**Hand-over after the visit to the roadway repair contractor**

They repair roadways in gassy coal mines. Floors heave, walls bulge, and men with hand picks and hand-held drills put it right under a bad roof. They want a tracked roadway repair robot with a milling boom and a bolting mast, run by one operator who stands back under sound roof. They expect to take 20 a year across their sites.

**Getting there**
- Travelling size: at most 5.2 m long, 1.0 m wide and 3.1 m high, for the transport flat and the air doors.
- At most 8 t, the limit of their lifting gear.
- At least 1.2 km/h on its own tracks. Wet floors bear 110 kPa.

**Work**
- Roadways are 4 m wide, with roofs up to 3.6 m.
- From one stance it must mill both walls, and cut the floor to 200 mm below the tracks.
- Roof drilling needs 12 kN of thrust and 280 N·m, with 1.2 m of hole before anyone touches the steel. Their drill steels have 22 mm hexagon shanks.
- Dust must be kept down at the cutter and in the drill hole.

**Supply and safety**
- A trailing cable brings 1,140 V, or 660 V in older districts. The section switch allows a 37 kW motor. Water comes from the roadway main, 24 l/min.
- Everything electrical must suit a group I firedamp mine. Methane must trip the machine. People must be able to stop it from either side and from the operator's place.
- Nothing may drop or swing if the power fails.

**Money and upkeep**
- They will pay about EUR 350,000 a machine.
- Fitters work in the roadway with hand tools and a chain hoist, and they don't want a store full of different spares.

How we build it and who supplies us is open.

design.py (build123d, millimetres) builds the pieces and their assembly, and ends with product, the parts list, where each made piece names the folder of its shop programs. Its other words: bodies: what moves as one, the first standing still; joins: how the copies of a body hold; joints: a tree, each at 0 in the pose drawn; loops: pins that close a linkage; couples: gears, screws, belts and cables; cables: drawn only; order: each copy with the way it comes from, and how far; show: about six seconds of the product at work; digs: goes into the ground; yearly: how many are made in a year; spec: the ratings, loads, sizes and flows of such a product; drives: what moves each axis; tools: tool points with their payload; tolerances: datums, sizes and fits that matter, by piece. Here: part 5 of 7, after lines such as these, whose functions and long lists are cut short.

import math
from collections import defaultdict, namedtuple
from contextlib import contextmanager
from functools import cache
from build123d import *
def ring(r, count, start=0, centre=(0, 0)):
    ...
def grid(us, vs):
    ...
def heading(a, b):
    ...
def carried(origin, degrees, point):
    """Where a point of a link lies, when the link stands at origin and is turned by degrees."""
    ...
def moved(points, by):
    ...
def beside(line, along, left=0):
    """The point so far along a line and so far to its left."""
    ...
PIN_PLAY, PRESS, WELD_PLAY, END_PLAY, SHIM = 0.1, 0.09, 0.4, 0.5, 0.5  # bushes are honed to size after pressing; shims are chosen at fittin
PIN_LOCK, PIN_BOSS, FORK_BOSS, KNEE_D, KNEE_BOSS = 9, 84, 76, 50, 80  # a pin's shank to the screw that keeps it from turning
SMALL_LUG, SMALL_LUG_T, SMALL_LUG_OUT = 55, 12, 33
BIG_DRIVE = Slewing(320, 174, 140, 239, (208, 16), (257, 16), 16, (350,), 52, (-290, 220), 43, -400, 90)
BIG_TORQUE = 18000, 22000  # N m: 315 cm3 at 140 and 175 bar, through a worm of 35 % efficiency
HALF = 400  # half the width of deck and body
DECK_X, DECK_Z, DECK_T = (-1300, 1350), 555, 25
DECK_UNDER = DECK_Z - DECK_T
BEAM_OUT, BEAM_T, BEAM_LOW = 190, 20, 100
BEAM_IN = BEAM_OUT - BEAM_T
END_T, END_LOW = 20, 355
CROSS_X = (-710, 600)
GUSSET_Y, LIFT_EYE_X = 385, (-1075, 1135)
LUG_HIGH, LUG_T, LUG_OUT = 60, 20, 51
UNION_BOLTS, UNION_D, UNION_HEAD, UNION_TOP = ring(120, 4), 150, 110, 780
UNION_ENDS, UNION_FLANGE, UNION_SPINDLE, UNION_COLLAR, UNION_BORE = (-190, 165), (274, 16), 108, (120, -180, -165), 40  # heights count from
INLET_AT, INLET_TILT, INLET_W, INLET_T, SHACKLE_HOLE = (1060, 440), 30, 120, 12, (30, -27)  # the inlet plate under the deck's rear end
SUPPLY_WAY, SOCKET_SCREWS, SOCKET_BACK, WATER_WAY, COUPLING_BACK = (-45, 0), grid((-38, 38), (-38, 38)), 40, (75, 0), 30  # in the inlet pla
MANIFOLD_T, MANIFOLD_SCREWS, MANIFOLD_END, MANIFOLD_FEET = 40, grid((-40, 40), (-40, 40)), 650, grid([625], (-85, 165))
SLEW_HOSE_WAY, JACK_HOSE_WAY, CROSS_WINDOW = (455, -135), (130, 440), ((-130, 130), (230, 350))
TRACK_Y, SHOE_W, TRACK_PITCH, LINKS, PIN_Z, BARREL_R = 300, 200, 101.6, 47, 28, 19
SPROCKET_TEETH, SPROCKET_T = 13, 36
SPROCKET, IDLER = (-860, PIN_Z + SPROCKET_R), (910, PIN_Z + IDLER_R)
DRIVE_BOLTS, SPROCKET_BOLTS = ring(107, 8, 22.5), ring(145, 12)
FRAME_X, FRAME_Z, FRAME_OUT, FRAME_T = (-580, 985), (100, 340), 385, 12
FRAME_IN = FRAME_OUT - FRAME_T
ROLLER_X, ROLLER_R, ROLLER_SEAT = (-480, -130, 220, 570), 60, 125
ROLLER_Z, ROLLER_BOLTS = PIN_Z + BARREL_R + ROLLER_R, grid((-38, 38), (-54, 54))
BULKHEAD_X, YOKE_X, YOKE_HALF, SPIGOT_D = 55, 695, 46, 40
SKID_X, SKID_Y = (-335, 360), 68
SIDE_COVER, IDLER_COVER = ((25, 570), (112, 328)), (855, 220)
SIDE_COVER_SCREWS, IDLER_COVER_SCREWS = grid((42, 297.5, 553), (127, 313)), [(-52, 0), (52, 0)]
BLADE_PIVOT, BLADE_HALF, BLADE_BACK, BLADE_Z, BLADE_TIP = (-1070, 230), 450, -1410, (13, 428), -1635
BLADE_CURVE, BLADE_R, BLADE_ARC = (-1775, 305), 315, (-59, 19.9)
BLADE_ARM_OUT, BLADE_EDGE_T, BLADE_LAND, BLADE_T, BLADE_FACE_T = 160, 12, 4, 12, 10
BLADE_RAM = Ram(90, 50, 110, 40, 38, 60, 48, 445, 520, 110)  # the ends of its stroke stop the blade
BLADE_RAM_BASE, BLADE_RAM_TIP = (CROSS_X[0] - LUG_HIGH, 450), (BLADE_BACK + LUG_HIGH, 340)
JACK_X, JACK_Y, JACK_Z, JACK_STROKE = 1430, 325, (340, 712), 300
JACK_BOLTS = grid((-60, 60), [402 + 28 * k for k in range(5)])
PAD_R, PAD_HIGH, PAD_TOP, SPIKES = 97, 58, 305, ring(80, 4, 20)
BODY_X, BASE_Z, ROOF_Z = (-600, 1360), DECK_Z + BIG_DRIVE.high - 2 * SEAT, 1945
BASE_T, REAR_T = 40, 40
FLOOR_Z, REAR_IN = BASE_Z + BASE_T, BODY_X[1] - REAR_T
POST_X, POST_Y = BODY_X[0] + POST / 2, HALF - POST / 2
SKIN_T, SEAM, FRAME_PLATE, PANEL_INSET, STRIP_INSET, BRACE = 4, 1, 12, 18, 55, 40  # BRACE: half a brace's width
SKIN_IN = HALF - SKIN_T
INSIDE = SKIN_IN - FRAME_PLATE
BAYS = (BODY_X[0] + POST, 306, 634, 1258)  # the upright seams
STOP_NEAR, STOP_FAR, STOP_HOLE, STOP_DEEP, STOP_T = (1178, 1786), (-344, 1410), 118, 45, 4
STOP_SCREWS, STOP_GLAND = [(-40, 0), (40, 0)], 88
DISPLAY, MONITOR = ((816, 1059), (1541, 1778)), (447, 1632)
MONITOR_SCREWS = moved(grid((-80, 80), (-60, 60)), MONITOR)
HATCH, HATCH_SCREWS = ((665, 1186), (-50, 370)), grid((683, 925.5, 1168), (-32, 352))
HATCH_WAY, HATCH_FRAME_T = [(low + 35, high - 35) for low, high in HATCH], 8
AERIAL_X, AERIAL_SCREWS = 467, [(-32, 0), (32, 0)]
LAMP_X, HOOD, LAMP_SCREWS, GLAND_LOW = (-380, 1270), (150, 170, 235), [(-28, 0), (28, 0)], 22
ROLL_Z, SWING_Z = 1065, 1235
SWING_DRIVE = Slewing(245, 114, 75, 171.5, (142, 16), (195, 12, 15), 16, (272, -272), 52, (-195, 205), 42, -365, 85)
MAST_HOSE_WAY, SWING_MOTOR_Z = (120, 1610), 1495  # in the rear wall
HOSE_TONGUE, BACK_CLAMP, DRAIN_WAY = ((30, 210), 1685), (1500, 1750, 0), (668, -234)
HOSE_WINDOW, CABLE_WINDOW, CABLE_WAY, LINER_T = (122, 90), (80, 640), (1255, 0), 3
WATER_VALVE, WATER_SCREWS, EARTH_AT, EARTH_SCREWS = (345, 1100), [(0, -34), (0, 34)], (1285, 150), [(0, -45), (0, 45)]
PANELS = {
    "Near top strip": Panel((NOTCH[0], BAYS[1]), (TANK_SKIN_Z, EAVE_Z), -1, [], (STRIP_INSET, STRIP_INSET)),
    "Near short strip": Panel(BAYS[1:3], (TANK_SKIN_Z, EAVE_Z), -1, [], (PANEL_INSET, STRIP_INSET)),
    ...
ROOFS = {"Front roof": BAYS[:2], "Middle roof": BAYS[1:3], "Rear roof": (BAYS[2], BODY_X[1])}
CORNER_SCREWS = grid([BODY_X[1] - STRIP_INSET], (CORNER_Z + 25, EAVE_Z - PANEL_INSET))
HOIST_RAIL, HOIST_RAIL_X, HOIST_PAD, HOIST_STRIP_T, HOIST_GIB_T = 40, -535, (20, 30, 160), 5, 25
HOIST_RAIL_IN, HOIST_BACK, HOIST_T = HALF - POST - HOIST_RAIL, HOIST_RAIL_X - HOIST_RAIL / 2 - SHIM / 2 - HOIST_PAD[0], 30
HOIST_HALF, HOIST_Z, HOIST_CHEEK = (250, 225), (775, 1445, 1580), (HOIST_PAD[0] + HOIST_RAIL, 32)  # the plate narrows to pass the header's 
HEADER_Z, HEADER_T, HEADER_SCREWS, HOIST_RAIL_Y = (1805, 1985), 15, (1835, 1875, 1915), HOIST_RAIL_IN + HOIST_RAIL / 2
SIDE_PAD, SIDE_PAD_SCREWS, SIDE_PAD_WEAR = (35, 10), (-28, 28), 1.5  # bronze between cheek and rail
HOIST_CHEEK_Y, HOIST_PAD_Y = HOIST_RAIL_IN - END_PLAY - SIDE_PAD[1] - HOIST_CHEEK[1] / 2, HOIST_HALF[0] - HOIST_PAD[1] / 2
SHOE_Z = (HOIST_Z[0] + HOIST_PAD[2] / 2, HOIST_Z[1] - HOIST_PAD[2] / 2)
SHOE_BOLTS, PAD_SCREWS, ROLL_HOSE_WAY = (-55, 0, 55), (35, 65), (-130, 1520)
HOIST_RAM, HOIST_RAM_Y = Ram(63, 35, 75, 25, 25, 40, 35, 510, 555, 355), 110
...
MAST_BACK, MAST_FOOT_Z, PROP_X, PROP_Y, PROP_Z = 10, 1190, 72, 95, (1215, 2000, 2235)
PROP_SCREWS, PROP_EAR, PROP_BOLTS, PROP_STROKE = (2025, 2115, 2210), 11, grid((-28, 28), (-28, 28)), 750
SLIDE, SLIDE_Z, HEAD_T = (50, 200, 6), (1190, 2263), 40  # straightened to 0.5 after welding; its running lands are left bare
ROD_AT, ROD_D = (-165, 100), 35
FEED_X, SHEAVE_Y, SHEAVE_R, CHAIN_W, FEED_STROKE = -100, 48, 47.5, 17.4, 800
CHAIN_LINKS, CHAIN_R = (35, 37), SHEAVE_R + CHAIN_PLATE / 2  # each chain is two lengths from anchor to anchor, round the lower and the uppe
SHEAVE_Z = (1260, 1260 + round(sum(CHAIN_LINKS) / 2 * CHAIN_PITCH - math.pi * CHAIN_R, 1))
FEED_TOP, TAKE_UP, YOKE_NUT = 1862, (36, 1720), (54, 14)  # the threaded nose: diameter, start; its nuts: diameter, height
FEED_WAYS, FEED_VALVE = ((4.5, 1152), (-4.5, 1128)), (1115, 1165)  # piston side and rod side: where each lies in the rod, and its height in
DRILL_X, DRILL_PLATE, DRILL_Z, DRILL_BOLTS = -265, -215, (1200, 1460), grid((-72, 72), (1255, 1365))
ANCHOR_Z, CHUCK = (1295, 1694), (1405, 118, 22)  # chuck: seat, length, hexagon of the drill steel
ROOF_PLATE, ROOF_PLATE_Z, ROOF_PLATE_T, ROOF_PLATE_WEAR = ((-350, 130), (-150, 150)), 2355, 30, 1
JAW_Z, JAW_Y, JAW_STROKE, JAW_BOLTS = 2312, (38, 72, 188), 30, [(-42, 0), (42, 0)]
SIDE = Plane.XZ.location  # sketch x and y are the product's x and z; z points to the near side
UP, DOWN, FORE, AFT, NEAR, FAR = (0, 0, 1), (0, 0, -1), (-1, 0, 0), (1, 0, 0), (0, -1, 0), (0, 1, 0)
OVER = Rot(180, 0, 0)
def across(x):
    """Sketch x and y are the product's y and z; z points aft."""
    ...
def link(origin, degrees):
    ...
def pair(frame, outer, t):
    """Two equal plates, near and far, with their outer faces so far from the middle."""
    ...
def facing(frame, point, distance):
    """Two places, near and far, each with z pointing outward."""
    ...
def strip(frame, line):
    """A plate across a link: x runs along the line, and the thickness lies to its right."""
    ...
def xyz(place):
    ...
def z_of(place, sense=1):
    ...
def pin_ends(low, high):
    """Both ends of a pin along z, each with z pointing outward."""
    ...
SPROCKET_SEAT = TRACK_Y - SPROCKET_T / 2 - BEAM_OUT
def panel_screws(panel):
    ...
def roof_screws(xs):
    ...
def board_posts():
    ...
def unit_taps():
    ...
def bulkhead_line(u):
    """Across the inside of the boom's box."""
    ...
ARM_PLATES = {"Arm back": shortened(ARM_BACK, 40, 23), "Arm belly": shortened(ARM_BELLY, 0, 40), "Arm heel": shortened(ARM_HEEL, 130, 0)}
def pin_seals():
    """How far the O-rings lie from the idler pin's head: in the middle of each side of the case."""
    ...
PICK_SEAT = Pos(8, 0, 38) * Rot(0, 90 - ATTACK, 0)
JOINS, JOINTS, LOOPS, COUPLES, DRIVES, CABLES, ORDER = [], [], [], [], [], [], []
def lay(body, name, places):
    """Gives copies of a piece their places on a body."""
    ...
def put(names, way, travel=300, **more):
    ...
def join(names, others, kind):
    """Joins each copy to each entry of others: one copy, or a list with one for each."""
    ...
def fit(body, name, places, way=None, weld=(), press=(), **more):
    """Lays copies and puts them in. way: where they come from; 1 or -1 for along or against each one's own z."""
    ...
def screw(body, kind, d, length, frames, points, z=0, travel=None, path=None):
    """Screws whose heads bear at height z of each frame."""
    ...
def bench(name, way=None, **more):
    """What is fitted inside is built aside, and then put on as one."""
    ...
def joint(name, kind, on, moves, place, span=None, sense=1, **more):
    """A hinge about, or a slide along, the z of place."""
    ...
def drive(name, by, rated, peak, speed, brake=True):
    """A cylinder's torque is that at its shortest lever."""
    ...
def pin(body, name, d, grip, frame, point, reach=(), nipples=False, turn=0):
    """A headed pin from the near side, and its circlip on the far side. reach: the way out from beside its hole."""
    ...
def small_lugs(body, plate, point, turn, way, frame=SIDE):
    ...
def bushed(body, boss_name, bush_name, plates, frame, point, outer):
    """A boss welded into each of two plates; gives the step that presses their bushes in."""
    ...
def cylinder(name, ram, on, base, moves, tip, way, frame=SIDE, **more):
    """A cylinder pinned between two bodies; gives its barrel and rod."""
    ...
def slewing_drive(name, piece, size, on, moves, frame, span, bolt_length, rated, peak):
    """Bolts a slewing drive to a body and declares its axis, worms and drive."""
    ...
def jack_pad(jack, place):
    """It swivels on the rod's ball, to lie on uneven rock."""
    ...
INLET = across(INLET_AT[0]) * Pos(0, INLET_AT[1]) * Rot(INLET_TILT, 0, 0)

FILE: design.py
def build_chassis_frame():
    """Welded upside down on the deck, with MAG fillets."""
    c, sides = "chassis", (-1, 1)
    deck = fit(c, "Deck", Pos(0, 0, DECK_UNDER))
    middle = fit(c, "Slew seat", Pos(0, 0, DECK_UNDER), DOWN, weld=deck)
    beams = fit(c, "Main beam", pair(SIDE, BEAM_OUT, BEAM_T), DOWN, weld=[deck, middle])
    fit(c, "Beam boss", facing(link(BLADE_PIVOT, 180), (0, 0), BEAM_OUT), 1, weld=[beams])
    members = fit(c, "Cross member", [across(x) for x in CROSS_X], DOWN, weld=[deck, *beams])
    fit(c, "Chassis lug", pair(link(BLADE_RAM_BASE, 90), LUG_OUT, LUG_T), FORE, weld=members[0], travel=100)
    fit(c, "Inlet plate", INLET * Pos(0, 0, -INLET_T), DOWN, weld=beams)
    ends = [fit(c, "Chassis front plate", across(DECK_X[0]), FORE, weld=[deck, *beams]), fit(c, "Chassis rear plate", across(DECK_X[1] - END_T), AFT, weld=[deck, *beams])]
    for end, x, turn, y in zip(ends, (DECK_X[0] + END_T, DECK_X[1] - END_T), (0, 180), (GUSSET_Y - 60, GUSSET_Y - 100)):
        fit(c, "Deck gusset", pair(SIDE * Pos(x, DECK_UNDER) * Rot(0, turn, 0), y, 15), DOWN, weld=[deck, end])
    fit(c, "Lashing eye", [across(x) * Pos(side * (HALF - 45), DECK_UNDER) for x in LIFT_EYE_X for side in sides], DOWN, weld=deck)
    for side, beam in zip(sides, beams):
        way = (0, side, 0)
        level = lambda z, t: Pos(0, side * TRACK_Y, z) if side > 0 else Pos(0, side * TRACK_Y, z + t) * OVER
        seat = fit(c, "Roller plate", level(ROLLER_SEAT, END_T), way, weld=beam)
        upright = across(BULKHEAD_X - END_T) * Pos(side * TRACK_Y, IDLER[1]) * (Pos() if side > 0 else Pos(0, 0, END_T) * Rot(0, 180, 0))
        fit(c, "Tensioner bulkhead", upright, way, weld=[beam, seat])
        top = fit(c, "Track frame top", Pos(FRAME_X[0], side * (FRAME_IN + BEAM_OUT) / 2, FRAME_Z[1] - FRAME_T), way, weld=beam)
        guides = fit(c, "Idler guide", [level(z, 15) for z in (IDLER[1] - YOKE_HALF - 15, IDLER[1] + YOKE_HALF)], way, weld=beam)
        outer = fit(c, "Track frame side", pair(SIDE, FRAME_OUT, FRAME_T)[side > 0], way, weld=[top, seat, *guides])
        fit(c, "Track frame front", Pos(FRAME_X[0], side * (FRAME_OUT + BEAM_OUT) / 2, FRAME_Z[0]) * Rot(0, -90, 0), way, weld=[beam, outer])
        for y in (TRACK_Y - SKID_Y, TRACK_Y + SKID_Y):
            fit(c, "Track skid", SIDE * Pos(0, 0, -side * y - 10), way, weld=top)
        fit(c, "Roller guard", pair(SIDE, FRAME_OUT - 4, 10)[side > 0], DOWN, weld=outer)


def build_blade():
    b, low = "blade", BLADE_Z[0] + BLADE_EDGE_T
    ram = cylinder("Blade cylinder", BLADE_RAM, "chassis", BLADE_RAM_BASE, b, BLADE_RAM_TIP, FORE, travel=1000)
    pin("chassis", "Lug pin", 40, 2 * LUG_OUT, SIDE, BLADE_RAM_BASE, turn=90)
    with bench("blade", FORE, travel=600):
        edge = fit(b, "Blade edge", Pos(BLADE_TIP, 0, BLADE_Z[0]))
        back = fit(b, "Blade back", Pos(BLADE_BACK, 0, low) * Rot(0, -90, 0), UP, weld=edge)
        ends = fit(b, "Blade end", pair(SIDE, BLADE_HALF, 10), UP, weld=[edge, back])
        ribs = fit(b, "Blade rib", pair(SIDE, LUG_OUT - 4, BLADE_T) + pair(SIDE, BLADE_ARM_OUT - 10, BLADE_T), UP, weld=[edge, back])
        fit(b, "Blade face", SIDE * Pos(*BLADE_CURVE), FORE, weld=ends + ribs)
        fit(b, "Blade top", Pos(BLADE_BACK - 78, 0, BLADE_Z[1] - BLADE_T), UP, weld=[back, *ends])
        arms = fit(b, "Blade arm", pair(SIDE * Pos(*BLADE_PIVOT), BLADE_ARM_OUT - 6, 20), AFT, weld=back)
        bushes = bushed(b, "Bush boss 55", "Blade bush", arms, SIDE, BLADE_PIVOT, BEAM_IN - END_PLAY)
        fit(b, "Cylinder lug", pair(link(BLADE_RAM_TIP, -90), LUG_OUT, LUG_T), AFT, weld=back)
        bushes()
    pin("chassis", "Blade pin", 45, 2 * BEAM_OUT, SIDE, BLADE_PIVOT, turn=180)
    joint("blade", "hinge", "chassis", b, SIDE * Pos(*BLADE_PIVOT), (-16, 21.5), -1)
    pin(b, "Lug pin", 40, 2 * LUG_OUT, SIDE, BLADE_RAM_TIP, turn=-90)
    drive("blade", ram, 15000, 15700, 8)


def build_track(name, side):
    c, way, middle = "chassis", (0, side, 0), SIDE * Pos(0, 0, -side * TRACK_Y)
    for k, x in enumerate(ROLLER_X):
        body, place = f"{name} roller {k + 1}", Pos(x, side * TRACK_Y, ROLLER_Z)
        put(lay(c, "Roller axle", place) + lay(body, "Roller shell", place * SIDE), DOWN)
        screw(c, "Cap screw", 10, 30, place * OVER, ROLLER_BOLTS, ROLLER_Z + 14 - ROLLER_SEAT)
        joint(body, "hinge", c, body, place * SIDE)
    seat = across(BULKHEAD_X) * Pos(side * TRACK_Y, IDLER[1])
    idler = lay(f"{name} idler", "Idler wheel", middle * Pos(*IDLER))
    put(idler + lay(c, "Idler yoke", Pos(IDLER[0], side * TRACK_Y, IDLER[1])) + lay(c, "Recoil spring", seat * Pos(0, 0, 285)) + lay(c, "Grease cylinder", seat), AFT, 1400)
    axle = facing(SIDE, SPROCKET, BEAM_OUT)[side > 0]
    parts = lay(c, "Final drive case", axle) + lay(f"{name} sprocket", "Final drive hub", axle)
    put(parts, way)
    for point in DRIVE_BOLTS:
        screw(c, "Cap screw", 16, 40, axle * OVER, [point], BEAM_T, 145)
    sprocket = fit(f"{name} sprocket", "Sprocket", axle * Pos(0, 0, SPROCKET_SEAT), way)
    screw(f"{name} sprocket", "Cap screw", 12, 40, axle, SPROCKET_BOLTS, SPROCKET_SEAT + SPROCKET_T - 13)
    chain = fit(c, "Track chain", middle, in_place="wound")
    for piece, point, points in (("Track side cover", (0, 0), SIDE_COVER_SCREWS), ("Idler cover", IDLER_COVER, IDLER_COVER_SCREWS)):
        place = pair(SIDE * Pos(*point), FRAME_OUT + 4, 4)[side > 0]
        fit(c, piece, place, way)
        screw(c, "Button screw", 8, 12, [place * Pos(*p, 4 * (side < 0)) * (OVER if side > 0 else Pos()) for p in points], [(0, 0)])
    joint(f"{name} track", "hinge", c, f"{name} sprocket", middle * Pos(*SPROCKET))
    joint(f"{name} idler", "hinge", c, f"{name} idler", middle * Pos(*IDLER))
    COUPLES.append({"follows": f"{name} idler", "drive": f"{name} track", "between": [idler[0], sprocket], "belt": chain})
    drive(f"{name} track", parts, 6000, 6800, 110)  # 185 and 210 bar at 85 %; a turn on the spot at a friction of 0.6 takes 6600


def build_floor_jack(name, side):
    body, place = f"{name} floor jack", Pos(JACK_X, side * JACK_Y)
    parts = lay("chassis", "Floor jack barrel", place) + lay(body, "Floor jack rod", place)
    put(parts, AFT)
    screw("chassis", "Cap screw", 12, 35, across(DECK_X[1] + 15) * Pos(side * JACK_Y, 0), JACK_BOLTS)
    jack_pad(body, place * Pos(0, 0, PAD_TOP) * OVER)
    joint(body, "slide", "chassis", body, place * Pos(0, 0, JACK_Z[0]) * OVER, (0, JACK_STROKE))
    drive(body, parts, 60000, 80000, 50)


def build_chassis():
    build_chassis_frame()
    build_blade()
    for name, side in (("left", -1), ("right", 1)):
        build_track(name, side)
        build_floor_jack(name, side)
    for name, way, screws in (("Supply socket", SUPPLY_WAY, SOCKET_SCREWS), ("Water coupling", WATER_WAY, WATER_SCREWS)):
        fit("chassis", name, INLET * Pos(*way), 1, travel=60)  # the socket lies on a patch of bare, greased steel, and earths the chassis
        screw("chassis", "Cap screw", 8, 20, INLET * Pos(*way), screws, 8)
    join([fit("chassis", "Cross member liner", across(CROSS_X[1] + END_T) * Pos(0, sum(CROSS_WINDOW[1]) / 2), AFT, travel=50)], "Cross member-2", "glue")
    top = Pos(0, 0, DECK_Z)
    put(lay("chassis", "Union stator", top) + lay("body", "Union rotor", top), UP, 450)
    screw("chassis", "Cap screw", 12, 35, top, UNION_BOLTS, UNION_FLANGE[1])
    slewing_drive("slew", "Slewing", BIG_DRIVE, "chassis", "body", top, (-180, 180), 75, *BIG_TORQUE)


def skin(side, out=HALF, t=SKIN_T):
    return pair(SIDE, out, t)[side > 0]


def outward(side, point, out=HALF):
    return facing(SIDE, point, out)[side > 0]


def build_upper_frame():
    b = "body"
    with bench("upper frame", UP):
        base = fit(b, "Base plate", Pos(0, 0, BASE_Z))
        fit(b, "Motor pad", [Pos(*p, FLOOR_Z) for p in moved(MOTOR_FEET, MOTOR_AT)], UP, weld=base)
        posts = fit(b, "Corner post", [Pos(POST_X, y, FLOOR_Z) for y in (-POST_Y, POST_Y)], UP, weld=base)
        fit(b, "Hoist rail", [Pos(HOIST_RAIL_X, side * HOIST_RAIL_Y) for side in (-1, 1)], FORE, weld=[posts])  # set with spacers against their own hoist
        fit(b, "Front wall", across(BAYS[0]), AFT, weld=[base, *posts], travel=100)
        small_lugs(b, base, HOIST_PINS[0], 0, UP, SIDE * Pos(0, 0, -HOIST_RAM_Y))
        rear = fit(b, "Rear wall", across(REAR_IN), AFT, weld=base)
        for side, name, post in zip((-1, 1), ("Near side frame", "Far side frame"), posts):
            way = (0, side, 0)
            frame = fit(b, name, skin(side, SKIN_IN, FRAME_PLATE), way, weld=[base, rear, post])
            fit(b, "Shelf ledge", Pos(0, side * (INSIDE - 22), SHELF_Z - 12), (0, -side, 0), weld=frame, travel=60)
            fit(b, "Plinth", skin(side), way, weld=[frame, base])
            if side < 0:
                fit(b, "Tank skin", skin(side), way, weld=[frame, base])
        for name, y in (("left", -POST_Y), ("right", POST_Y)):
            body, place = f"{name} roof jack", Pos(POST_X, y, FLOOR_Z)
            parts = lay(b, "Roof jack barrel", place) + lay(body, "Roof jack rod", place)
            put(parts, UP, 1300)
            screw(b, "Bolt", 16, 60, place * OVER, [(0, 0)], BASE_T)
            with bench(body, UP, travel=1200):
                tube = fit(body, "Roof jack tube", Pos(POST_X, y, ROOF_TUBE_Z[0]))
                fit(body, "Roof jack guide", Pos(POST_X, y, ROOF_TUBE_Z[0] - 20), DOWN, weld=tube)
                fit(body, "Roof jack cap", Pos(POST_X, y, ROOF_TUBE_Z[1]), UP, weld=tube)
            joint(body, "slide", b, body, Pos(POST_X, y, ROOF_Z - 90), (0, ROOF_STROKE))
            drive(body, parts, 30000, 41000, 50)
    screw(b, "Bolt", 16, 65, Pos(0, 0, FLOOR_Z), ring(*BIG_DRIVE.out))


def valve_bank(name, screw_length):
    fit("body", "Valve bank", Pos(*BANKS[name]), UP, travel=1300)
    screw("body", "Cap screw", 10, screw_length, Pos(*BANKS[name]), BANK_BOLTS, 14, 1300)


def build_power_pack():
    b, r, axis = "body", "pump rotor", Pos(*MOTOR_AT, MOTOR_Z)
    fit(b, "Union manifold", Pos(), UP, travel=1300)
    screw(b, "Cap screw", 10, 45, Pos(), MANIFOLD_SCREWS, UNION_TOP + MANIFOLD_T - 11)
    screw(b, "Cap screw", 10, 35, Pos(), MANIFOLD_FEET, FLOOR_Z + 14)
    for name in ("chassis", "mast"):
        valve_bank(name, 35)
    earth, water = Pos(*EARTH_AT, FLOOR_Z), across(REAR_IN) * Pos(*WATER_VALVE) * OVER
    fit(b, "Earth bar", earth, UP, travel=1300)  # on a patch of bare, greased steel
    screw(b, "Cap screw", 8, 20, earth, EARTH_SCREWS, 10)
    fit(b, "Water valve", water, path=[[-70, 0, 0], [0, -100, 0], [0, 0, 1200]])
    screw(b, "Cap screw", 8, 20, water, WATER_SCREWS, 8, path=[[-100, 0, 0], [0, -100, 0], [0, 0, 1200]])
    parts = lay(b, "Motor stator", axis) + lay(r, "Motor rotor", axis)
    put(parts, UP, 1300)
    for point in MOTOR_FEET:
        screw(b, "Bolt", 16, 55, axis, [point], 28 - MOTOR_H, path=[[0, 0, 60], [0, 400, 0]] if point[1] > 0 else [[0, 0, 60], [0, -100, 0], [0, 0, 1200]])
    fit(r, "Shaft coupling", axis, AFT, press=parts[1], travel=120)
    fit(b, "Bell housing", axis * Plane.YZ.location, AFT, travel=260)
    for y, z in BELL_BOLTS:
        out = [[0, 0, 1000]] if z > 150 else [[0, 400, 0]] if y > 0 else [[0, -250, 0], [0, 0, 1300]]
        screw(b, "Bolt", 16, 60, axis * Plane.YZ.location, [(y, z)], 18, path=[[110, 0, 0], *out])
        fit(b, "Nut M16", axis * across(-22) * Pos(y, z) * OVER, path=[[-24, 0, 0], *out])
    put(lay(b, "Pump case", axis * Pos(BELL_L, 0, 0)) + lay(r, "Pump shaft", axis * Pos(BELL_L, 0, 0)), AFT, 150)
    screw(b, "Bolt", 16, 40, axis * Plane.YZ.location, PUMP_BOLTS, BELL_L + 20)
    joint("pump", "hinge", b, r, axis * Plane.YZ.location)
    drive("pump", parts, 239, 520, 8880, False)
    cooler = Pos(COOLER_AT[0], INSIDE, COOLER_AT[1]) * SIDE
    fit(b, "Oil cooler", cooler, None, path=[[0, -4, 0], [0, 0, 800]])
    for u, v in COOLER_SCREWS:
        screw(b, "Bolt", 8, 16, cooler, [(u, v)], 7, path=[[0, -20, 0], [2 * u, 0, 0], [0, 0, 800]])


def build_tank():
    b, wall = "body", -TANK_Y[0]
    with bench("tank", UP, travel=1300):
        front = fit(b, "Tank front", Pos())
        fit(b, "Tank baffle", across(FILTER_AT[0] + 110), UP, weld=front, travel=700)
        fit(b, "Gauge boss", [outward(-1, p, wall - TANK_T) * OVER for gauge in GAUGES for p in moved(GAUGE_BOLTS, gauge)], FAR, weld=front)
        back = fit(b, "Tank back", Pos(), FAR, weld=front)
        fit(b, "Tank end", across(TANK_X[0]), FORE, weld=[front, back])
        end = fit(b, "Tank suction end", across(TANK_X[1] - TANK_T), AFT, weld=[front, back])
        fit(b, "Suction stub", across(TANK_X[1]) * Pos(*SUCTION), AFT, weld=end)
        fit(b, "Plug boss", plug := across(TANK_X[1]) * Pos(*TANK_PLUG), AFT, weld=end)
        fit(b, "Drain stub", [Pos(*p, TANK_Z[1]) for p in DRAINS], UP, weld=back)
        fit(b, "Probe pad", Pos(*PROBE_AT, TANK_Z[1]), UP, weld=back)
        fit(b, "Tank foot", [Pos(x, TANK_MID, FLOOR_Z) * Rot(0, 0, turn) for x, turn in ((TANK_FEET[0][0], 0), (TANK_FEET[-1][0], 180))], DOWN, weld=front)
        fit(b, "Manhole ring", [outward(-1, p, wall) for p in MANHOLES], NEAR, weld=front)
        fit(b, "Gauge guard", [outward(-1, p, wall) for p in GAUGES], NEAR, weld=front)
        fit(b, "Filter ring", Pos(*FILTER_AT, TANK_Z[1]), UP, weld=back)
        fit(b, "Valve rail", [Pos(BANKS["boom"][0] + u, TANK_MID, TANK_Z[1]) for u in sorted({u for u, _ in BANK_BOLTS})], UP, weld=back)
        fit(b, "Oil plug", plug * Pos(0, 0, 12), AFT)
    screw(b, "Bolt", 12, 40, Pos(0, 0, TANK_Z[0]), TANK_FEET, travel=1300)
    covers = [outward(-1, p, wall + 15) for p in MANHOLES]
    fit(b, "Manhole gasket", covers, NEAR)
    fit(b, "Manhole cover", [place * Pos(0, 0, 1.6) for place in covers], NEAR)  # the gasket is squeezed by a fifth
    screw(b, "Bolt", 10, 20, covers, MANHOLE_BOLTS, 9.6)
    gauges = [outward(-1, p, wall) for p in GAUGES]
    fit(b, "Level gauge", gauges, NEAR)
    fit(b, "Banjo bolt", [place * Pos(*p, 20) for place in gauges for p in GAUGE_BOLTS], NEAR)
    fit(b, "Oil probe", probe := Pos(*PROBE_AT, TANK_Z[1] + PROBE_PAD), UP, travel=800)
    screw(b, "Cap screw", 6, 16, probe, PROBE_SCREWS, 6)
    fit(b, "Return filter", Pos(*FILTER_AT, TANK_Z[1] + 15), UP, travel=600)
    for point in FILTER_BOLTS:
        screw(b, "Bolt", 10, 20, Pos(*FILTER_AT, TANK_Z[1] + 15), [point], 10, path=[[0, 0, 25], [round(point[0] / 2), round(point[1] / 2), 0], [0, 0, 400]])


def build_controls():
    b = "body"
    valve_bank("boom", 25)
    join([fit(b, "Hose liner", across(BODY_X[1]) * Pos(*MAST_HOSE_WAY), AFT, travel=50)], "Rear wall-1", "glue")
    shelf = fit(b, "Shelf", Pos(0, 0, SHELF_Z), UP, travel=800)
    join([fit(b, "Cable liner", Pos(*CABLE_WAY, SHELF_TOP), UP)], shelf, "glue")
    screw(b, "Bolt", 10, 20, Pos(0, 0, SHELF_TOP), SHELF_SCREWS)
    starter, box = Pos(*STARTER_AT, SHELF_TOP), Pos(*CONTROL_AT, SHELF_TOP)
    fit(b, "Starter", starter, UP, travel=800)
    screw(b, "Bolt", 10, 20, starter, STARTER_BOLTS, 10)
    with bench("control box", UP, travel=800):
        fit(b, "Control box", box)
        fit(b, "Driver board", [box * Pos(x, BOARD_Y, BOARD_Z) for x in BOARD_X], UP)
        screw(b, "Cap screw", 3, 8, box, board_posts(), BOARD_Z + 1.6, 200)
        fit(b, "Radio receiver", box * Pos(*RADIO_AT, 10), UP)
        fit(b, "Safety relay", box * Pos(*RELAY_AT, 10), UP)
        fit(b, "Terminal strip", box * Pos(*STRIP_AT, 10), UP)
        screw(b, "Cap screw", 4, 10, box, unit_taps(), 14, 200)
        fit(b, "Control box lid", box * Pos(0, 0, CONTROL[2]), UP)
        screw(b, "Cap screw", 8, 25, box, LID_SCREWS, CONTROL[2] + 10)
    screw(b, "Bolt", 10, 20, box, CONTROL_BOLTS, 10)
    studs = [starter * Pos(*STARTER_EARTH, 10), box * Pos(*CONTROL_EARTH, 10)]
    fit(b, "Earth lug", studs, UP, travel=20)
    fit(b, "Earth washer", [stud * Pos(0, 0, EARTH_T) for stud in studs], UP, travel=20)
    screw(b, "Cap screw", 8, 12, studs, [(0, 0)], 2 * EARTH_T)


def stop_button(name, panel, side, point):
    b, place = "body", outward(side, point, SKIN_IN - STOP_DEEP)
    fit(b, "Stop bracket", place, -1, weld=panel)
    put(lay(b, "Stop button case", place) + lay(b, "Stop button contacts", place), z_of(place, -1))
    screw(b, "Button screw", 6, 16, place, STOP_SCREWS)
    parts = lay(b, "Stop button body", place) + lay(name, "Stop button head", place)
    put(parts, z_of(place))
    joint(name, "slide", b, name, place * Pos(0, 0, 11) * OVER, (0, 5), holds_by=parts)

def build_covers():
    b, top = "body", Pos(0, 0, ROOF_Z)
    for name, panel in PANELS.items():
        for side in (panel.side,) if panel.side else (-1, 1):
            way = (0, side, 0)
            if name in ("Near upper panel", "Cooler panel"):
                with bench(name.lower(), way):
                    stop_button("left stop" if side < 0 else "right stop", fit(b, name, skin(side)), side, STOP_NEAR if side < 0 else STOP_FAR)
            elif name == "Monitor panel":
                with bench(name.lower(), way):
                    fit(b, name, skin(side))
                    fit(b, "Methane monitor", outward(side, MONITOR, SKIN_IN) * Rot(0, 0, 180), NEAR)
                    screw(b, "Button screw", 8, 16, [outward(side, p) for p in MONITOR_SCREWS], [(0, 0)])
            else:
                fit(b, name, skin(side), way)
            screw(b, "Button screw", 8, 16, [outward(side, p) for p in panel_screws(panel)], [(0, 0)])
    fit(b, "Rear cover", Pos(), UP, travel=500)
    screw(b, "Button screw", 8, 16, [outward(side, p) for side in (-1, 1) for p in CORNER_SCREWS], [(0, 0)])
    for (name, xs), x, turn in zip(ROOFS.items(), (LAMP_X[0], None, LAMP_X[1]), (180, 0, 0)):
        with bench(name.lower(), UP):
            lid = fit(b, name, top)
            if name == "Rear roof":
                fit(b, "Hatch frame", top * Pos(0, 0, -SKIN_T - HATCH_FRAME_T), DOWN, weld=lid)
            if x:
                place = top * Pos(x, 0) * Rot(0, 0, turn)
                fit(b, "Lamp hood", place, UP, weld=lid)
                fit(b, "Work lamp", place, AFT)
                screw(b, "Bolt", 8, 16, place * OVER, LAMP_SCREWS, SKIN_T)
                fit(b, "Lamp gland", place * OVER, DOWN, travel=30)
            else:
                fit(b, "Aerial", top * Pos(AERIAL_X, 0), UP)
                screw(b, "Button screw", 6, 16, top * Pos(AERIAL_X, 0), AERIAL_SCREWS, 4)
                fit(b, "Lock nut", [top * Pos(AERIAL_X + u, v, -SKIN_T) * OVER for u, v in AERIAL_SCREWS], DOWN, travel=20)
        screw(b, "Button screw", 8, 16, [outward(side, p) for side in (-1, 1) for p in roof_screws(xs)], [(0, 0)])
    fit(b, "Roof hatch", top, UP)
    screw(b, "Button screw", 8, 16, top, HATCH_SCREWS, SKIN_T)
    for body, y in (("left roof jack", -POST_Y), ("right roof jack", POST_Y)):
        with bench(f"{body} head", UP):
            fit(body, "Roof jack neck", neck := Pos(POST_X, y, ROOF_TUBE_Z[1] + ROOF_CAP_T))
            jack_pad(body, neck * Pos(0, 0, NECK_H))


BOOM, ARM, TOOL = link(FOOT, BOOM_ANGLE), link(TIP, ARM_ANGLE), link(NOSE, TOOL_ANGLE)
SPRAY = TOOL * Pos(*beside(CASE_LINES[1][::-1], SPRAY_AT, -SPRAY_BAR[1] / 2)) * Rot(0, 0, heading(*CASE_LINES[1][::-1]))
ROLL = Plane((ROLL_SEAT, 0, ROLL_Z), x_dir=UP, z_dir=FORE).location


def on_boom(point):
    return carried(FOOT, BOOM_ANGLE, point)


def on_arm(point):
    return carried(TIP, ARM_ANGLE, point)


def hose_clamps(body, frame, out, side, spots):
    fit(body, "Hose clamp", [frame * Pos(u, v, -out) * Rot(0, 0, turn + 90) * Rot(-90, 0, 0) for u, v, turn in spots], FAR, weld=side)


def build_hoist():
    h, plane, back = "hoist", SIDE * Pos(0, 0, -HOIST_RAM_Y), HOIST_BACK + HOIST_CHEEK[0]
    ram = cylinder("Hoist cylinder", HOIST_RAM, "body", HOIST_PINS[0], h, HOIST_PINS[1], FORE, plane)
    pin("body", "Small pin", 25, 2 * SMALL_LUG_OUT, plane, HOIST_PINS[0], [[-200, 0, 0]])
    with bench("hoist", UP, travel=1300):
        plate = fit(h, "Hoist plate", across(ROLL_SEAT))
        fit(h, "Hoist cheek", [Pos(back, side * HOIST_CHEEK_Y) for side in (-1, 1)], AFT, weld=plate)
        small_lugs(h, plate, HOIST_PINS[1], -90, AFT, plane)
        pads = [Pos(HOIST_BACK, side * HOIST_PAD_Y, z) * turn for side in (-1, 1) for z, turn in zip(SHOE_Z, (OVER, Pos()))]
        fit(h, "Hoist pad", pads, AFT)
        screw(h, "Cap screw", 8, 45, [pad * across(0) * Rot(0, 180, 0) for pad in pads], grid([0], PAD_SCREWS), HOIST_T)
        flanks = [outward(side, (back - HOIST_RAIL / 2, z), HOIST_CHEEK_Y + HOIST_CHEEK[1] / 2) for side in (-1, 1) for z in SHOE_Z]
        fit(h, "Hoist side pad", flanks, 1)  # all pads run on rails that are left bare and brushed with grease
        screw(h, "Sunk screw", 8, 25, flanks, grid([0], SIDE_PAD_SCREWS), SIDE_PAD[1] - SIDE_PAD_WEAR)
        shoes = [across(back) * Pos(side * HOIST_CHEEK_Y, z) * Rot(0, 0, 90 - 90 * side) for side in (-1, 1) for z in SHOE_Z]
        for name, z in (("Hoist shim", 0), ("Hoist strip", SHIM), ("Hoist gib", SHIM + HOIST_STRIP_T)):
            fit(h, name, [shoe * Pos(0, 0, z) for shoe in shoes], AFT)
        screw(h, "Bolt", 16, 55, shoes, grid([0], SHOE_BOLTS), SHIM + HOIST_STRIP_T + HOIST_GIB_T)
    pin(h, "Small pin", 25, 2 * SMALL_LUG_OUT, plane, HOIST_PINS[1], [[0, 0, 800]])
    header = across(HOIST_RAIL_X - HOIST_RAIL / 2 - HEADER_T)
    fit("body", "Hoist header", header, FORE)
    screw("body", "Cap screw", 10, 30, header * Rot(0, 180, 0), grid((-HOIST_RAIL_Y, HOIST_RAIL_Y), HEADER_SCREWS))
    joint("hoist", "slide", "body", h, Pos(HOIST_RAIL_X, HOIST_RAIL_IN, SHOE_Z[1]), (0, 350))
    drive("hoist", ram, 50000, 65000, 60)


def build_bracket():
    r, face = "bracket", ROLL * Pos(0, 0, ROLL_SEAT - ROLL_FACE)
    put(lay("hoist", "Roll union stator", ROLL) + lay(r, "Roll union rotor", ROLL), FORE)
    screw("hoist", "Cap screw", 12, 35, ROLL, ROLL_UNION_BOLTS, 14, 250)
    slewing_drive("roll", "Slewing", BIG_DRIVE, "hoist", r, ROLL, (-180, 180), 80, *BIG_TORQUE)
    with bench("bracket", FORE):
        plate = fit(r, "Bracket disc", face)
        cheeks = [fit(r, name, place, FORE, weld=plate) for name, place in zip(("Near bracket cheek", "Far bracket cheek"), pair(SIDE, BRACKET_OUT, BRACKET_T))]
        for side, cheek in zip((-1, 1), cheeks):
            fit(r, "Bracket rib", [Pos(BRACKET_X[1], side * BRACKET_OUT, z - side * 10) * (OVER if side < 0 else Pos()) for z in RIB_Z], (0, side, 0), weld=[plate, cheek])
        for name, point in (("Foot boss", FOOT), ("Lift boss", LIFT_BASE)):
            fit(r, name, facing(SIDE, point, BRACKET_FACE), 1, weld=[cheeks])
    screw(r, "Bolt", 16, 50, face, ring(*BIG_DRIVE.out), DISC_T)


def bracket_pin(point):
    place = outward(-1, point, BRACKET_FACE)
    fit("bracket", "Bracket pin", place * OVER, -1, travel=400)
    screw("bracket", "Cap screw", 8, 20, place, PIN_SCREWS, PIN_FLANGE)
    fit("bracket", "Grease nipple", [place * OVER * end for end in pin_ends(-PIN_FLANGE, 2 * BRACKET_FACE)], 1, travel=15)


def build_boom():
    b = "boom"
    with bench("boom", UP, travel=600):
        near, far = pair(BOOM, BOOM_OUT, BOOM_T)
        sides = [fit(b, "Boom side", near)]
        back, belly = (fit(b, name, BOOM, FAR, weld=sides) for name in ("Boom back", "Boom belly"))
        bulkheads = [fit(b, name, strip(BOOM, bulkhead_line(u)), FAR, weld=sides) for name, u in zip(("Boom foot bulkhead", "Boom tip bulkhead"), BULKHEADS)]
        fit(b, "Boom doubler", strip(BOOM, [beside(BELLY_LINES[1], along, -BOX_T) for along in DOUBLER]), FAR, weld=[belly, sides[0]])
        sides.append(fit(b, "Boom side", far, FAR, weld=[back, belly, *bulkheads]))
        bushes = bushed(b, "Bush boss 55", "Bush 45", sides, BOOM, (0, 0), BRACKET_IN - 1 - END_PLAY)
        fit(b, "Pin boss 45", facing(BOOM, (BOOM_L, 0), EAR_OUT), 1, weld=[sides])
        fit(b, "Cylinder lug", pair(BOOM * Pos(*LIFT_TIP) * Rot(0, 0, heading(*BELLY_LINES[1])), LUG_OUT, LUG_T), FORE, weld=belly)
        fit(b, "Crowd lug", pair(BOOM, LUG_OUT, LUG_T), AFT, weld=back)
        hose_clamps(b, BOOM, BOOM_OUT, sides[1], BOOM_CLAMPS)
        bushes()
    bracket_pin(FOOT)
    ram = cylinder("Lift cylinder", LIFT_RAM, "bracket", LIFT_BASE, b, on_boom(LIFT_TIP), FORE)
    bracket_pin(LIFT_BASE)
    pin(b, "Lug pin", 40, 2 * LUG_OUT, BOOM, LIFT_TIP, turn=heading(*BELLY_LINES[1]))
    joint("boom", "hinge", "bracket", b, BOOM, (-3, 98))  # the cylinders' strokes end boom, arm and tool
    drive("boom", ram, 25000, 26500, 15)  # pushing; it pulls with 18 300 at the same lever


def build_arm():
    a = "arm"
    with bench("arm", (-0.7, 0, 0.7), travel=500):
        near, far = pair(ARM, ARM_OUT, ARM_T)
        sides = [fit(a, "Arm side", near)]
        plates = [fit(a, name, strip(ARM, line), FAR, weld=sides) for name, line in ARM_PLATES.items()]
        under_lugs = ARM * Pos(*TOOL_BASE) * Rot(0, 0, heading(*ARM_BACK))
        fit(a, "Arm doubler", strip(under_lugs, grid(ARM_DOUBLER, [-TOOL_LUG_HIGH - ARM_T])), FAR, weld=[plates[0], sides[0]])
        sides.append(fit(a, "Arm side", far, FAR, weld=plates))
        presses = [bushed(a, "Bush boss 55", "Bush 45", sides, ARM, (0, 0), LINK_OUT), *(bushed(a, "Bush boss 50", "Bush 40", sides, ARM, p, LINK_OUT) for p in (ROCKER_PIVOT, (ARM_L, 0)))]
        fit(a, "Fork boss", facing(ARM, CROWD_TIP, ARM_OUT), 1, weld=[sides])
        fit(a, "Tool lug", pair(under_lugs, LUG_OUT, LUG_T), FORE, weld=plates[0])
        hose_clamps(a, ARM, ARM_OUT, sides[1], ARM_CLAMPS)
        for press in presses:
            press()
    pin("boom", "Arm pin", 45, 2 * EAR_OUT, BOOM, (BOOM_L, 0), nipples=True)
    ram = cylinder("Crowd cylinder", CROWD_RAM, "boom", on_boom(CROWD_BASE), a, on_arm(CROWD_TIP), (0.8, 0, 0.6), travel=120)
    pin("boom", "Lug pin", 40, 2 * LUG_OUT, BOOM, CROWD_BASE)
    pin(a, "Fork pin", 40, 2 * ARM_OUT, ARM, CROWD_TIP)
    joint("arm", "hinge", "boom", a, ARM, (-81, 4))
    drive("arm", ram, 16000, 23000, 20)


def cutter_face(u):
    """Across the cutter's neck; sketch x runs along the pins."""
    return TOOL * Pos(u, NECK_V) * Rot(0, 90, 0)


def build_tool_linkage():
    t, rocker, rod = "tool", link(ROCKER_AT, heading(ROCKER_AT, KNEE)), link(KNEE, heading(KNEE, CRANK_AT))
    with bench("adapter", DOWN):
        plate = fit(t, "Adapter plate", cutter_face(FLANGE_U))
        fit(t, "Tool ear", pair(TOOL, EAR_OUT, EAR_T), z_of(cutter_face(0), -1), weld=plate)
    pin(t, "Link pin", 40, 2 * EAR_OUT, TOOL, (0, 0), nipples=True)
    with bench("link", FORE):
        near, far = pair(rod, 70, EAR_T)
        plates = [fit("link", "Link plate", near)]
        web = fit("link", "Link web", strip(rod, ((75, 7.5), (LINK_L, 7.5))), FAR, weld=plates)
        plates.append(fit("link", "Link plate", far, FAR, weld=web))
        for press in [bushed("link", *names, plates, rod, (u, 0), LINK_OUT) for *names, u in (("Knee boss", "Knee bush", 0), ("Bush boss 50", "Bush 40", LINK_L))]:
            press()
    pin(t, "Link pin", 40, 2 * EAR_OUT, TOOL, (0, -CRANK), nipples=True)
    ram = cylinder("Tool cylinder", TOOL_RAM, "arm", on_arm(TOOL_BASE), "rocker", KNEE, (-0.8, 0, 0.6))
    pin("arm", "Lug pin", 40, 2 * LUG_OUT, ARM, TOOL_BASE, turn=heading(*ARM_BACK))
    for place, way in zip(pair(rocker, EAR_OUT, EAR_T), (NEAR, FAR)):
        fit("rocker", "Rocker", place, way)
    for name, d, u in (("Link pin", 40, 0), ("Knee pin", KNEE_D, ROCKER_L)):
        pin("rocker", name, d, 2 * EAR_OUT, rocker, (u, 0), nipples=True)
    joint("tool", "hinge", "arm", t, TOOL, (-135, 0))
    joint("rocker", "hinge", "arm", "rocker", rocker)
    joint("link", "hinge", "rocker", "link", rod)
    LOOPS.append({"between": ["link", t], "at": xyz(TOOL * Pos(0, -CRANK)), "axis": z_of(SIDE)})
    drive("tool", ram, 9000, 13500, 25)


def pick_places(drum, hand):
    """Holders on spirals, each tangent to the drum."""
    places = []
    for row, (z, count) in enumerate(PICK_ROWS):
        a, b = next((a, b) for a, b in zip(DRUM_PROFILE, DRUM_PROFILE[1:]) if z <= b[1])
        r, lean = a[0] + (b[0] - a[0]) * (z - a[1]) / (b[1] - a[1]), heading(a, b) - 90
        places += [drum * Rot(0, 0, hand * (row * PICK_LEAD + 360 * k / count)) * Pos(r, 0, z) * Rot(0, 90 - lean, 0) * Rot(0, 0, 90 * hand) for k in range(count)]
    return places


def build_cutter():
    t, d = "tool", "drums"
    shaft_at, idler_at, pinion_at = (TOOL * Pos(*p) * Rot(0, 0, TRAIN_ANGLE + turn) for p, turn in ((DRUM_AT, 0), (IDLER_AT, 180 / IDLER_Z), (PINION_AT, 0)))
    out = lambda frame, y: facing(frame, (0, 0), y)
    with bench("cutter", z_of(cutter_face(0)), travel=30):
        flange = fit(t, "Cutter flange", cutter_face(FLANGE_U + FLANGE_T))
        neck = fit(t, "Cutter neck", cutter_face(FLANGE_U + 2 * FLANGE_T), 1, weld=flange)
        lid = fit(t, "Neck disc", cutter_face(CASE_U - 15), 1, weld=neck)
        wrap = fit(t, "Gear case wrap", TOOL, z_of(cutter_face(0)), weld=lid)
        for place, way, side in zip(pair(TOOL, CASE_OUT, CASE_T), (NEAR, FAR), (1, -1)):
            cheek = fit(t, "Gear case side", place, way, weld=[lid, wrap])
            lines = ((CASE_LINES[0], -12), (CASE_LINES[1][::-1], 10))
            fit(t, "Case rib", [TOOL * Pos(*beside(line, 12, left), side * CASE_OUT) * Rot(0, 0, heading(*line)) * Rot(side * 90, 0, 0) for line, left in lines], way, weld=cheek)
        crown = TOOL * Pos(*beside(CASE_LINES[0], 12)) * Rot(0, 0, heading(*CASE_LINES[0])) * Rot(-90, 0, 0)
        fit(t, "Case wear pad", crown, 1, weld=wrap)
        fit(t, "Spray bar", SPRAY, z_of(SPRAY * Rot(90, 0, 0)), weld=wrap)
        fit(t, "Spray nozzle", out(SPRAY, SPRAY_BAR[2] / 2), 1, travel=20)
        inward = Vector(xyz(shaft_at)) - Vector(xyz(idler_at))
        with bench("idler gear", None, path=[[round(v, 2) for v in inward], [0, -400, 0]]):
            idler = fit("idler gear", "Idler gear", idler_at)
            for seat, way in zip(out(idler_at, IDLER_HUB - IDLER_BEARING[2]), (NEAR, FAR)):
                rings = lay("idler gear", "Idler outer ring", seat) + lay(t, "Idler inner ring", seat)
                put(rings, way)
                join(rings[:1], idler, "press")
            fit(t, "Idler washer", out(idler_at, IDLER_HUB), 1)  # stuck on with grease until the pin is in
        axle = TOOL * Pos(*IDLER_AT, CASE_OUT) * OVER
        with bench("idler pin", NEAR, travel=200):
            fit(t, "Idler pin", axle)
            for z in pin_seals():
                fit(t, "Pin seal", axle * Pos(0, 0, z), FAR, travel=200)
        fit(t, "Circlip 40", axle * Pos(0, 0, 2 * CASE_OUT + END_PLAY + 0.05), 1, travel=15)
        fit(t, "Oil plug", facing(TOOL, CASE_PLUG, CASE_OUT), 1, travel=20)
        # The flanges of motor, cover and hubs are laid in liquid gasket; the case runs a third full of gear oil.
        motor, cover = facing(TOOL, PINION_AT, CASE_OUT)[::-1]
        parts = lay(t, "Cutter motor case", motor) + lay("pinion", "Cutter motor shaft", out(pinion_at, CASE_OUT)[1])
        put(parts, FAR)
        screw(t, "Cap screw", 10, 30, motor, MOTOR_BOLTS, 14, 200)
        pinion = fit("pinion", "Pinion", pinion_at, NEAR)
        with bench("pinion cover", NEAR):
            lid = fit(t, "Pinion cover", cover)
            fit(t, "Needle bearing", cover * Pos(0, 0, FACE / 2 + END_PLAY + 1 - CASE_OUT), FAR, press=lid)
        screw(t, "Cap screw", 10, 30, cover, MOTOR_BOLTS, 14)
        with bench("drum shaft", NEAR, travel=500):
            shaft = fit(d, "Drum shaft", shaft_at)
            radial = z_of(shaft_at * Rot(0, 90, 0))
            fit(d, "Wheel key", shaft_at * Pos(40 - WHEEL_KEY[2], 0, 0), radial)
            wheel = fit(d, "Drum wheel", shaft_at, NEAR, travel=400)
            fit(d, "Wheel spacer", out(shaft_at, FACE / 2), 1)
            fit(d, "Bearing cone", [p * OVER for p in out(shaft_at, CUP_Y)], -1, press=shaft)
        for hand, way, hub_at, drum_at in zip((1, -1), (NEAR, FAR), facing(TOOL, DRUM_AT, CASE_OUT), out(shaft_at, DRUM_Y)):
            name = "left" if hand > 0 else "right"
            fit(t, "Hub shim", hub_at, way)
            with bench(f"{name} hub", way):
                hub = fit(t, "Bearing hub", hub_at * Pos(0, 0, SHIM))
                fit(t, "Bearing cup", hub_at * Pos(0, 0, CUP_Y - CASE_OUT) * OVER, 1, press=hub)
                fit(t, "Shaft seal", hub_at * Pos(0, 0, SEAL_Y - CASE_OUT), 1, press=hub)
            screw(t, "Cap screw", 12, 30, hub_at, HUB_BOLTS, SHIM + 14)
            for turn in (0, 180):
                key = drum_at * Rot(0, 0, turn) * Pos(32.5 - DRUM_KEY[2], 0, sum(SHAFT_Y[1:]) / 2 - DRUM_Y)
                fit(d, "Drum key", key, z_of(key * Rot(0, 90, 0)), travel=40)
            with bench(f"{name} drum", way):
                drum = fit(d, "Drum", drum_at)
                fit(d, "Drum ring", drum_at * Pos(0, 0, 2), -1, weld=drum)
                holders = fit(d, "Pick holder", places := pick_places(drum_at, hand), 1, weld=drum, travel=120)
                fit(d, "Pick", [p * PICK_SEAT for p in places], 1, press=[holders], travel=40)  # a spring sleeve grips the holder and lets the pick turn
            nose = drum_at * Pos(0, 0, SHAFT_Y[2] + 2 - DRUM_Y)
            fit(d, "Drum nose", nose, way)
            fit(d, "Lock washer", nose * Pos(0, 0, NOSE_L - 20), way)
            screw(d, "Cap screw", 16, 110, nose, [(0, 0)], NOSE_L - 20 + 3.4, 220)
    screw(t, "Bolt", 20, 40, cutter_face(FLANGE_U) * OVER, FLANGE_BOLTS)
    for name, body, place in (("drums", d, shaft_at), ("idler gear", "idler gear", idler_at), ("pinion", "pinion", pinion_at)):
        joint(name, "hinge", t, body, place)
    COUPLES.append({"follows": "idler gear", "drive": "drums", "ratio": -WHEEL_Z / IDLER_Z, "between": [idler, wheel]})
    COUPLES.append({"follows": "pinion", "drive": "idler gear", "ratio": -IDLER_Z / PINION_Z, "between": [pinion, idler]})
    drive("drums", parts, 2300, 2600, 540, False)


SWING = Plane((BODY_X[1], 0, SWING_Z), x_dir=NEAR, z_dir=AFT).location
MAST = Pos(PIVOT[0], 0)


def guide_block(body, name, x, side):
    """A box with a cap welded to each end; gives the box and the step that presses the bushes in."""
    (low, high), place = GUIDES[name], Pos(x, side * COLUMN_Y)
    box = fit(body, name, place * (Pos(0, 0, low + GUIDE_CAP) if side > 0 else Pos(0, 0, high - GUIDE_CAP) * OVER))
    ends = [place * Pos(0, 0, high), place * Pos(0, 0, low) * OVER]
    caps = fit(body, "Guide cap", ends, 1, weld=box)
    return box, lambda: fit(body, "Column bush", ends, 1, press=[caps], travel=45)


def build_lift():
    s, f, c = "lift back", "lift frame", "carriage"
    slewing_drive("swing", "Swing", SWING_DRIVE, "body", s, SWING, (-90, 90), 55, 13000, 18000)
    with bench("lift back", AFT):
        back, presses = fit(s, "Lift back plate", across(BACK_X)), []
        for name in ("Short guide box", "Long guide box"):
            for side in (-1, 1):
                with bench(f"{name.lower()} {side + 2}", AFT):
                    box, press = guide_block(s, name, COLUMN_X[0], side)
                join([box], back, "weld")
                presses.append(press)
        small_lugs(s, back, FRAME_RAM_PINS[0], -90, AFT)
        hose_clamps(s, SIDE, BACK_HALF, back, [BACK_CLAMP])
        for press in presses:
            press()
    screw(s, "Bolt", 16, 75, across(BACK_X + BACK_T), ring(*SWING_DRIVE.out, (0, SWING_Z)))
    frame_ram = cylinder("Frame cylinder", FRAME_RAM, s, FRAME_RAM_PINS[0], f, FRAME_RAM_PINS[1], AFT)
    pin(s, "Small pin", 25, 2 * SMALL_LUG_OUT, SIDE, FRAME_RAM_PINS[0])
    with bench("lift frame", DOWN, travel=1300):
        bottom = fit(f, "Lift bottom plate", Pos(0, 0, LIFT_Z[0] - LIFT_T))
        small_lugs(f, bottom, CARRIAGE_RAM_PINS[0], 0, UP)
        columns = grid(COLUMN_X, (-COLUMN_Y, COLUMN_Y))
        fit(f, "Column", [Pos(*p, LIFT_Z[0]) for p in columns], UP)
        screw(f, "Bolt", COLUMN_BOLT, 70, Pos(0, 0, LIFT_Z[0] - LIFT_T) * OVER, columns)
    carriage_ram = cylinder("Carriage cylinder", CARRIAGE_RAM, f, CARRIAGE_RAM_PINS[0], c, CARRIAGE_RAM_PINS[1], AFT)
    with bench("carriage", UP, travel=900):
        plate = fit(c, "Carriage plate", across(CARRIAGE_X))
        small_lugs(c, plate, CARRIAGE_RAM_PINS[1], 90, FORE)
        for side in (-1, 1):
            with bench(f"carriage box {side + 2}", FORE):
                guide_block(c, "Carriage box", COLUMN_X[1], side)[1]()
            screw(c, "Cap screw", 12, 45, across(CARRIAGE_X + CARRIAGE_T), [(side * (COLUMN_Y + u), z) for u, z in CARRIAGE_BOLTS])
    with bench("lift top", UP):
        top = fit(f, "Lift top plate", Pos(0, 0, LIFT_Z[1]))
        small_lugs(f, top, FRAME_RAM_PINS[1], 180, DOWN)
    screw(f, "Bolt", COLUMN_BOLT, 70, Pos(0, 0, LIFT_Z[1] + LIFT_T), columns)
    pin(f, "Small pin", 25, 2 * SMALL_LUG_OUT, SIDE, FRAME_RAM_PINS[1], [[400, 0, 0]])
    pin(f, "Small pin", 25, 2 * SMALL_LUG_OUT, SIDE, CARRIAGE_RAM_PINS[0], [[300, 0, 0]])
    pin(c, "Small pin", 25, 2 * SMALL_LUG_OUT, SIDE, CARRIAGE_RAM_PINS[1], [[0, 0, 100], [300, 0, 0]])
    joint("lift", "slide", s, f, Pos(COLUMN_X[0], -COLUMN_Y, GUIDES["Long guide box"][1]), (0, 500))
    joint("carriage", "slide", f, c, Pos(COLUMN_X[1], -COLUMN_Y, GUIDES["Carriage box"][1]), (0, 460))
    drive("lift", frame_ram, 40000, 45000, 80)
    drive("carriage", carriage_ram, 40000, 45000, 80)


def build_cradle():
    c, place = "cradle", Plane((CARRIAGE_X + CARRIAGE_T, 0, ROTATOR_Z), x_dir=DOWN, z_dir=AFT).location
    slewing_drive("rotator", "Rotator", ROTATOR, "carriage", c, place, (-180, 180), 55, 5000, 6500)
    face = across(CRADLE_X) * Pos(0, ROTATOR_Z)
    with bench("cradle", AFT):
        base = fit(c, "Cradle base", face)
        cheeks = fit(c, "Cradle cheek", pair(SIDE * Pos(*PIVOT), CRADLE_OUT, CRADLE_T), AFT, weld=base)
        seat = fit(c, "Tilt seat", Pos(CRADLE_X + CRADLE_T, -TILT_Y, TILT_SEAT - 15), UP, weld=[cheeks[0], base])
        hose_clamps(c, SIDE, CRADLE_OUT, cheeks[1], [CRADLE_CLAMP])
        small_lugs(c, seat, TILT_BASE, 0, UP, SIDE * Pos(0, 0, TILT_Y))
    screw(c, "Bolt", 12, 45, face, ring(*ROTATOR.out), CRADLE_T)

def build_feed():
    m, f, r, d = "mast", "feed frame", "feed ram", "drill"
    with bench("feed frame", FORE):
        slide = fit(f, "Feed slide", MAST * Pos(0, 0, SLIDE_Z[0]))
        fit(f, "Feed head", MAST * Pos(0, 0, SLIDE_Z[1]), UP, weld=slide)
        fit(f, "Feed foot", MAST * Pos(0, 0, SLIDE_Z[0] - 25), DOWN, weld=slide)
        fixed = fit(f, "Frame anchor", MAST * Pos(FEED_X + CHAIN_R, 0, ANCHOR_Z[1]) * Rot(0, 0, 180), FORE, weld=slide)
        for side in (-1, 1):
            fit(m, "Slide liner", MAST * Pos(0, side * (RAIL_Y - RAIL[1] / 2)) * Rot(0, 0, 90 - 90 * side), (0, side, 0), travel=50)
    fit(m, "Liner peg", [MAST * outward(side, (0, z), RAIL_OUT - 3.5) for side in (-1, 1) for z in LINER_PEGS], 1, travel=45)
    screw(f, "Bolt", 16, 65, MAST * Pos(PROP_X, 0, SLIDE_Z[1] + HEAD_T), [(0, 0)])
    for side in (-1, 1):
        way, face = (0, side, 0), MAST * across(GIB_X) * Pos(side * RAIL_Y, 0)
        fit(m, "Gib shim", face, way, travel=50)
        fit(m, "Gib strip", face * (Pos(0, 0, -10) if side > 0 else Rot(0, 180, 0)), way, travel=70)
        fit(m, "Gib", MAST * Pos(GIB_X, side * RAIL_Y, GIB_SCREWS[1]) * (Pos() if side > 0 else OVER), way, travel=70)
        screw(m, "Cap screw", 10, 30, face * Rot(0, 180, 0), grid([0], STRIP_SCREWS), 10)
        screw(m, "Cap screw", 10, 70, face * Rot(0, 180, 0), grid([0], GIB_SCREWS), GIB[0])
    with bench("feed cylinder", None, path=[[0, 0, 105], [-300, 0, 0]]):
        ram = lay(r, "Feed cylinder barrel", MAST * Pos(FEED_X, 0)) + lay(f, "Feed cylinder rod", MAST * Pos(FEED_X, 0))
        yoke = MAST * Pos(FEED_X, 0, SHEAVE_Z[1])
        put(ram + lay(r, "Sheave yoke", yoke) + lay(r, "Yoke nut", [yoke * Pos(0, 0, z) for z in (-25 - YOKE_NUT[1], 25)]), None)
        for k, name in enumerate(("left", "right")):
            places, bodies = [facing(MAST * SIDE, (FEED_X, z), SHEAVE_Y)[k] for z in SHEAVE_Z], [f"{name} lower sheave", f"{name} upper sheave"]
            sheaves = fit(bodies, "Chain sheave", places, 1)
            fit(r, "Circlip 25", [p * Pos(0, 0, 12.55) for p in places], 1, travel=15)
            chain = fit(r, "Feed chain", MAST * SIDE * Pos(FEED_X, SHEAVE_Z[0], SHEAVE_Y * (1 - 2 * k)), in_place="wound")
            for body, place in zip(bodies, places):
                joint(body, "hinge", r, body, place)
            COUPLES.append({"follows": bodies[1], "drive": "feed ram", "between": [sheaves[1], fixed], "belt": chain})
            COUPLES.append({"follows": bodies[0], "drive": bodies[1], "between": sheaves, "belt": chain})
    fit(f, "Feed valve", MAST * Pos(FEED_X, 0), DOWN, travel=80)
    fit(f, "Nut M20", MAST * Pos(FEED_X, 0, FEED_VALVE[0]) * OVER, DOWN, travel=30)
    rods = grid([ROD_AT[0]], (-ROD_AT[1], ROD_AT[1]))
    with bench("drill carriage", FORE):
        plate = fit(d, "Drill plate", MAST * across(DRILL_PLATE))
        ends = [MAST * Pos(0, 0, DRILL_Z[1]), MAST * Pos(0, 0, DRILL_Z[0]) * OVER]
        guides = fit(d, "Drill guide", ends, AFT, weld=plate)
        anchor = fit(d, "Drill anchor", MAST * Pos(FEED_X - CHAIN_R, 0, ANCHOR_Z[0]), AFT, weld=plate)
        for end, guide in zip(ends, guides):
            fit(d, "Rod bush", [end * Pos(*p) for p in rods], 1, press=guide)
        fit(f, "Feed rod", [MAST * Pos(*p, SLIDE_Z[0]) for p in rods], UP)
    screw(f, "Bolt", ROD_BOLT, 50, MAST * Pos(0, 0, SLIDE_Z[0] - 25) * OVER, rods)
    screw(f, "Bolt", ROD_BOLT, 65, MAST * Pos(0, 0, SLIDE_Z[1] + HEAD_T), rods)
    line = MAST * Pos(DRILL_X, 0)
    motor = lay(d, "Drill case", line) + lay("spindle", "Drill spindle", line)
    put(motor, FORE)
    screw(d, "Cap screw", 12, 25, MAST * across(DRILL_PLATE) * Rot(0, 180, 0), DRILL_BOLTS, 12)
    fit("spindle", "Chuck", line * Pos(0, 0, CHUCK[0]), UP, travel=60)
    fit("spindle", "Set screw", line * Pos(0, -CHUCK[2] / 2 - 16, CHUCK[0] + 15) * SIDE, NEAR, travel=25)
    # The drill rides on the feed rods, at twice the ram's travel; its joint counts from the ram
    joint("feed ram", "slide", f, r, MAST * Pos(FEED_X, 0, SHEAVE_Z[0]), (0, FEED_STROKE / 2))
    joint("feed", "slide", r, d, MAST * Pos(ROD_AT[0], -ROD_AT[1], DRILL_Z[1]), (0, FEED_STROKE / 2))
    joint("spindle", "hinge", d, "spindle", line * Pos(0, 0, 1350))
    COUPLES.append({"follows": "feed", "drive": bodies[1], "between": [anchor, sheaves[1]], "belt": chain})
    drive("feed ram", ram, 30000, 41000, 25)
    drive("spindle", motor, 320, 420, 3000, False)


def build_roof_plate():
    p = "roof plate"
    with bench("roof plate", UP):
        fit(p, "Roof plate", MAST * Pos(0, 0, ROOF_PLATE_Z))
        for name, turn in (("left jaw", 0), ("right jaw", 180)):
            place = MAST * Pos(DRILL_X, 0, JAW_Z) * Rot(0, 0, turn) * SIDE
            with bench(name, DOWN):
                parts = lay(p, "Jaw cylinder barrel", place) + lay(name, "Jaw cylinder rod", place)
                put(parts, None)
                fit(name, "Guide jaw", place * Rot(90, 0, 0) * Pos(0, 0, -10), z_of(place, -1))
            screw(p, "Cap screw", 10, 30, place * Pos(0, ROOF_PLATE_Z - JAW_Z - 10, 110) * Rot(90, 0, 0), JAW_BOLTS)
            joint(name, "slide", p, name, place * Pos(0, 0, 100), (0, JAW_STROKE), -1)
            drive(name, parts, 5000, 12000, 30, False)
    for y in (-PROP_Y, PROP_Y):
        screw(p, "Sunk screw", 12, 50, MAST * Pos(PROP_X, y, ROOF_PLATE_Z), PROP_BOLTS, ROOF_PLATE_T - ROOF_PLATE_WEAR)
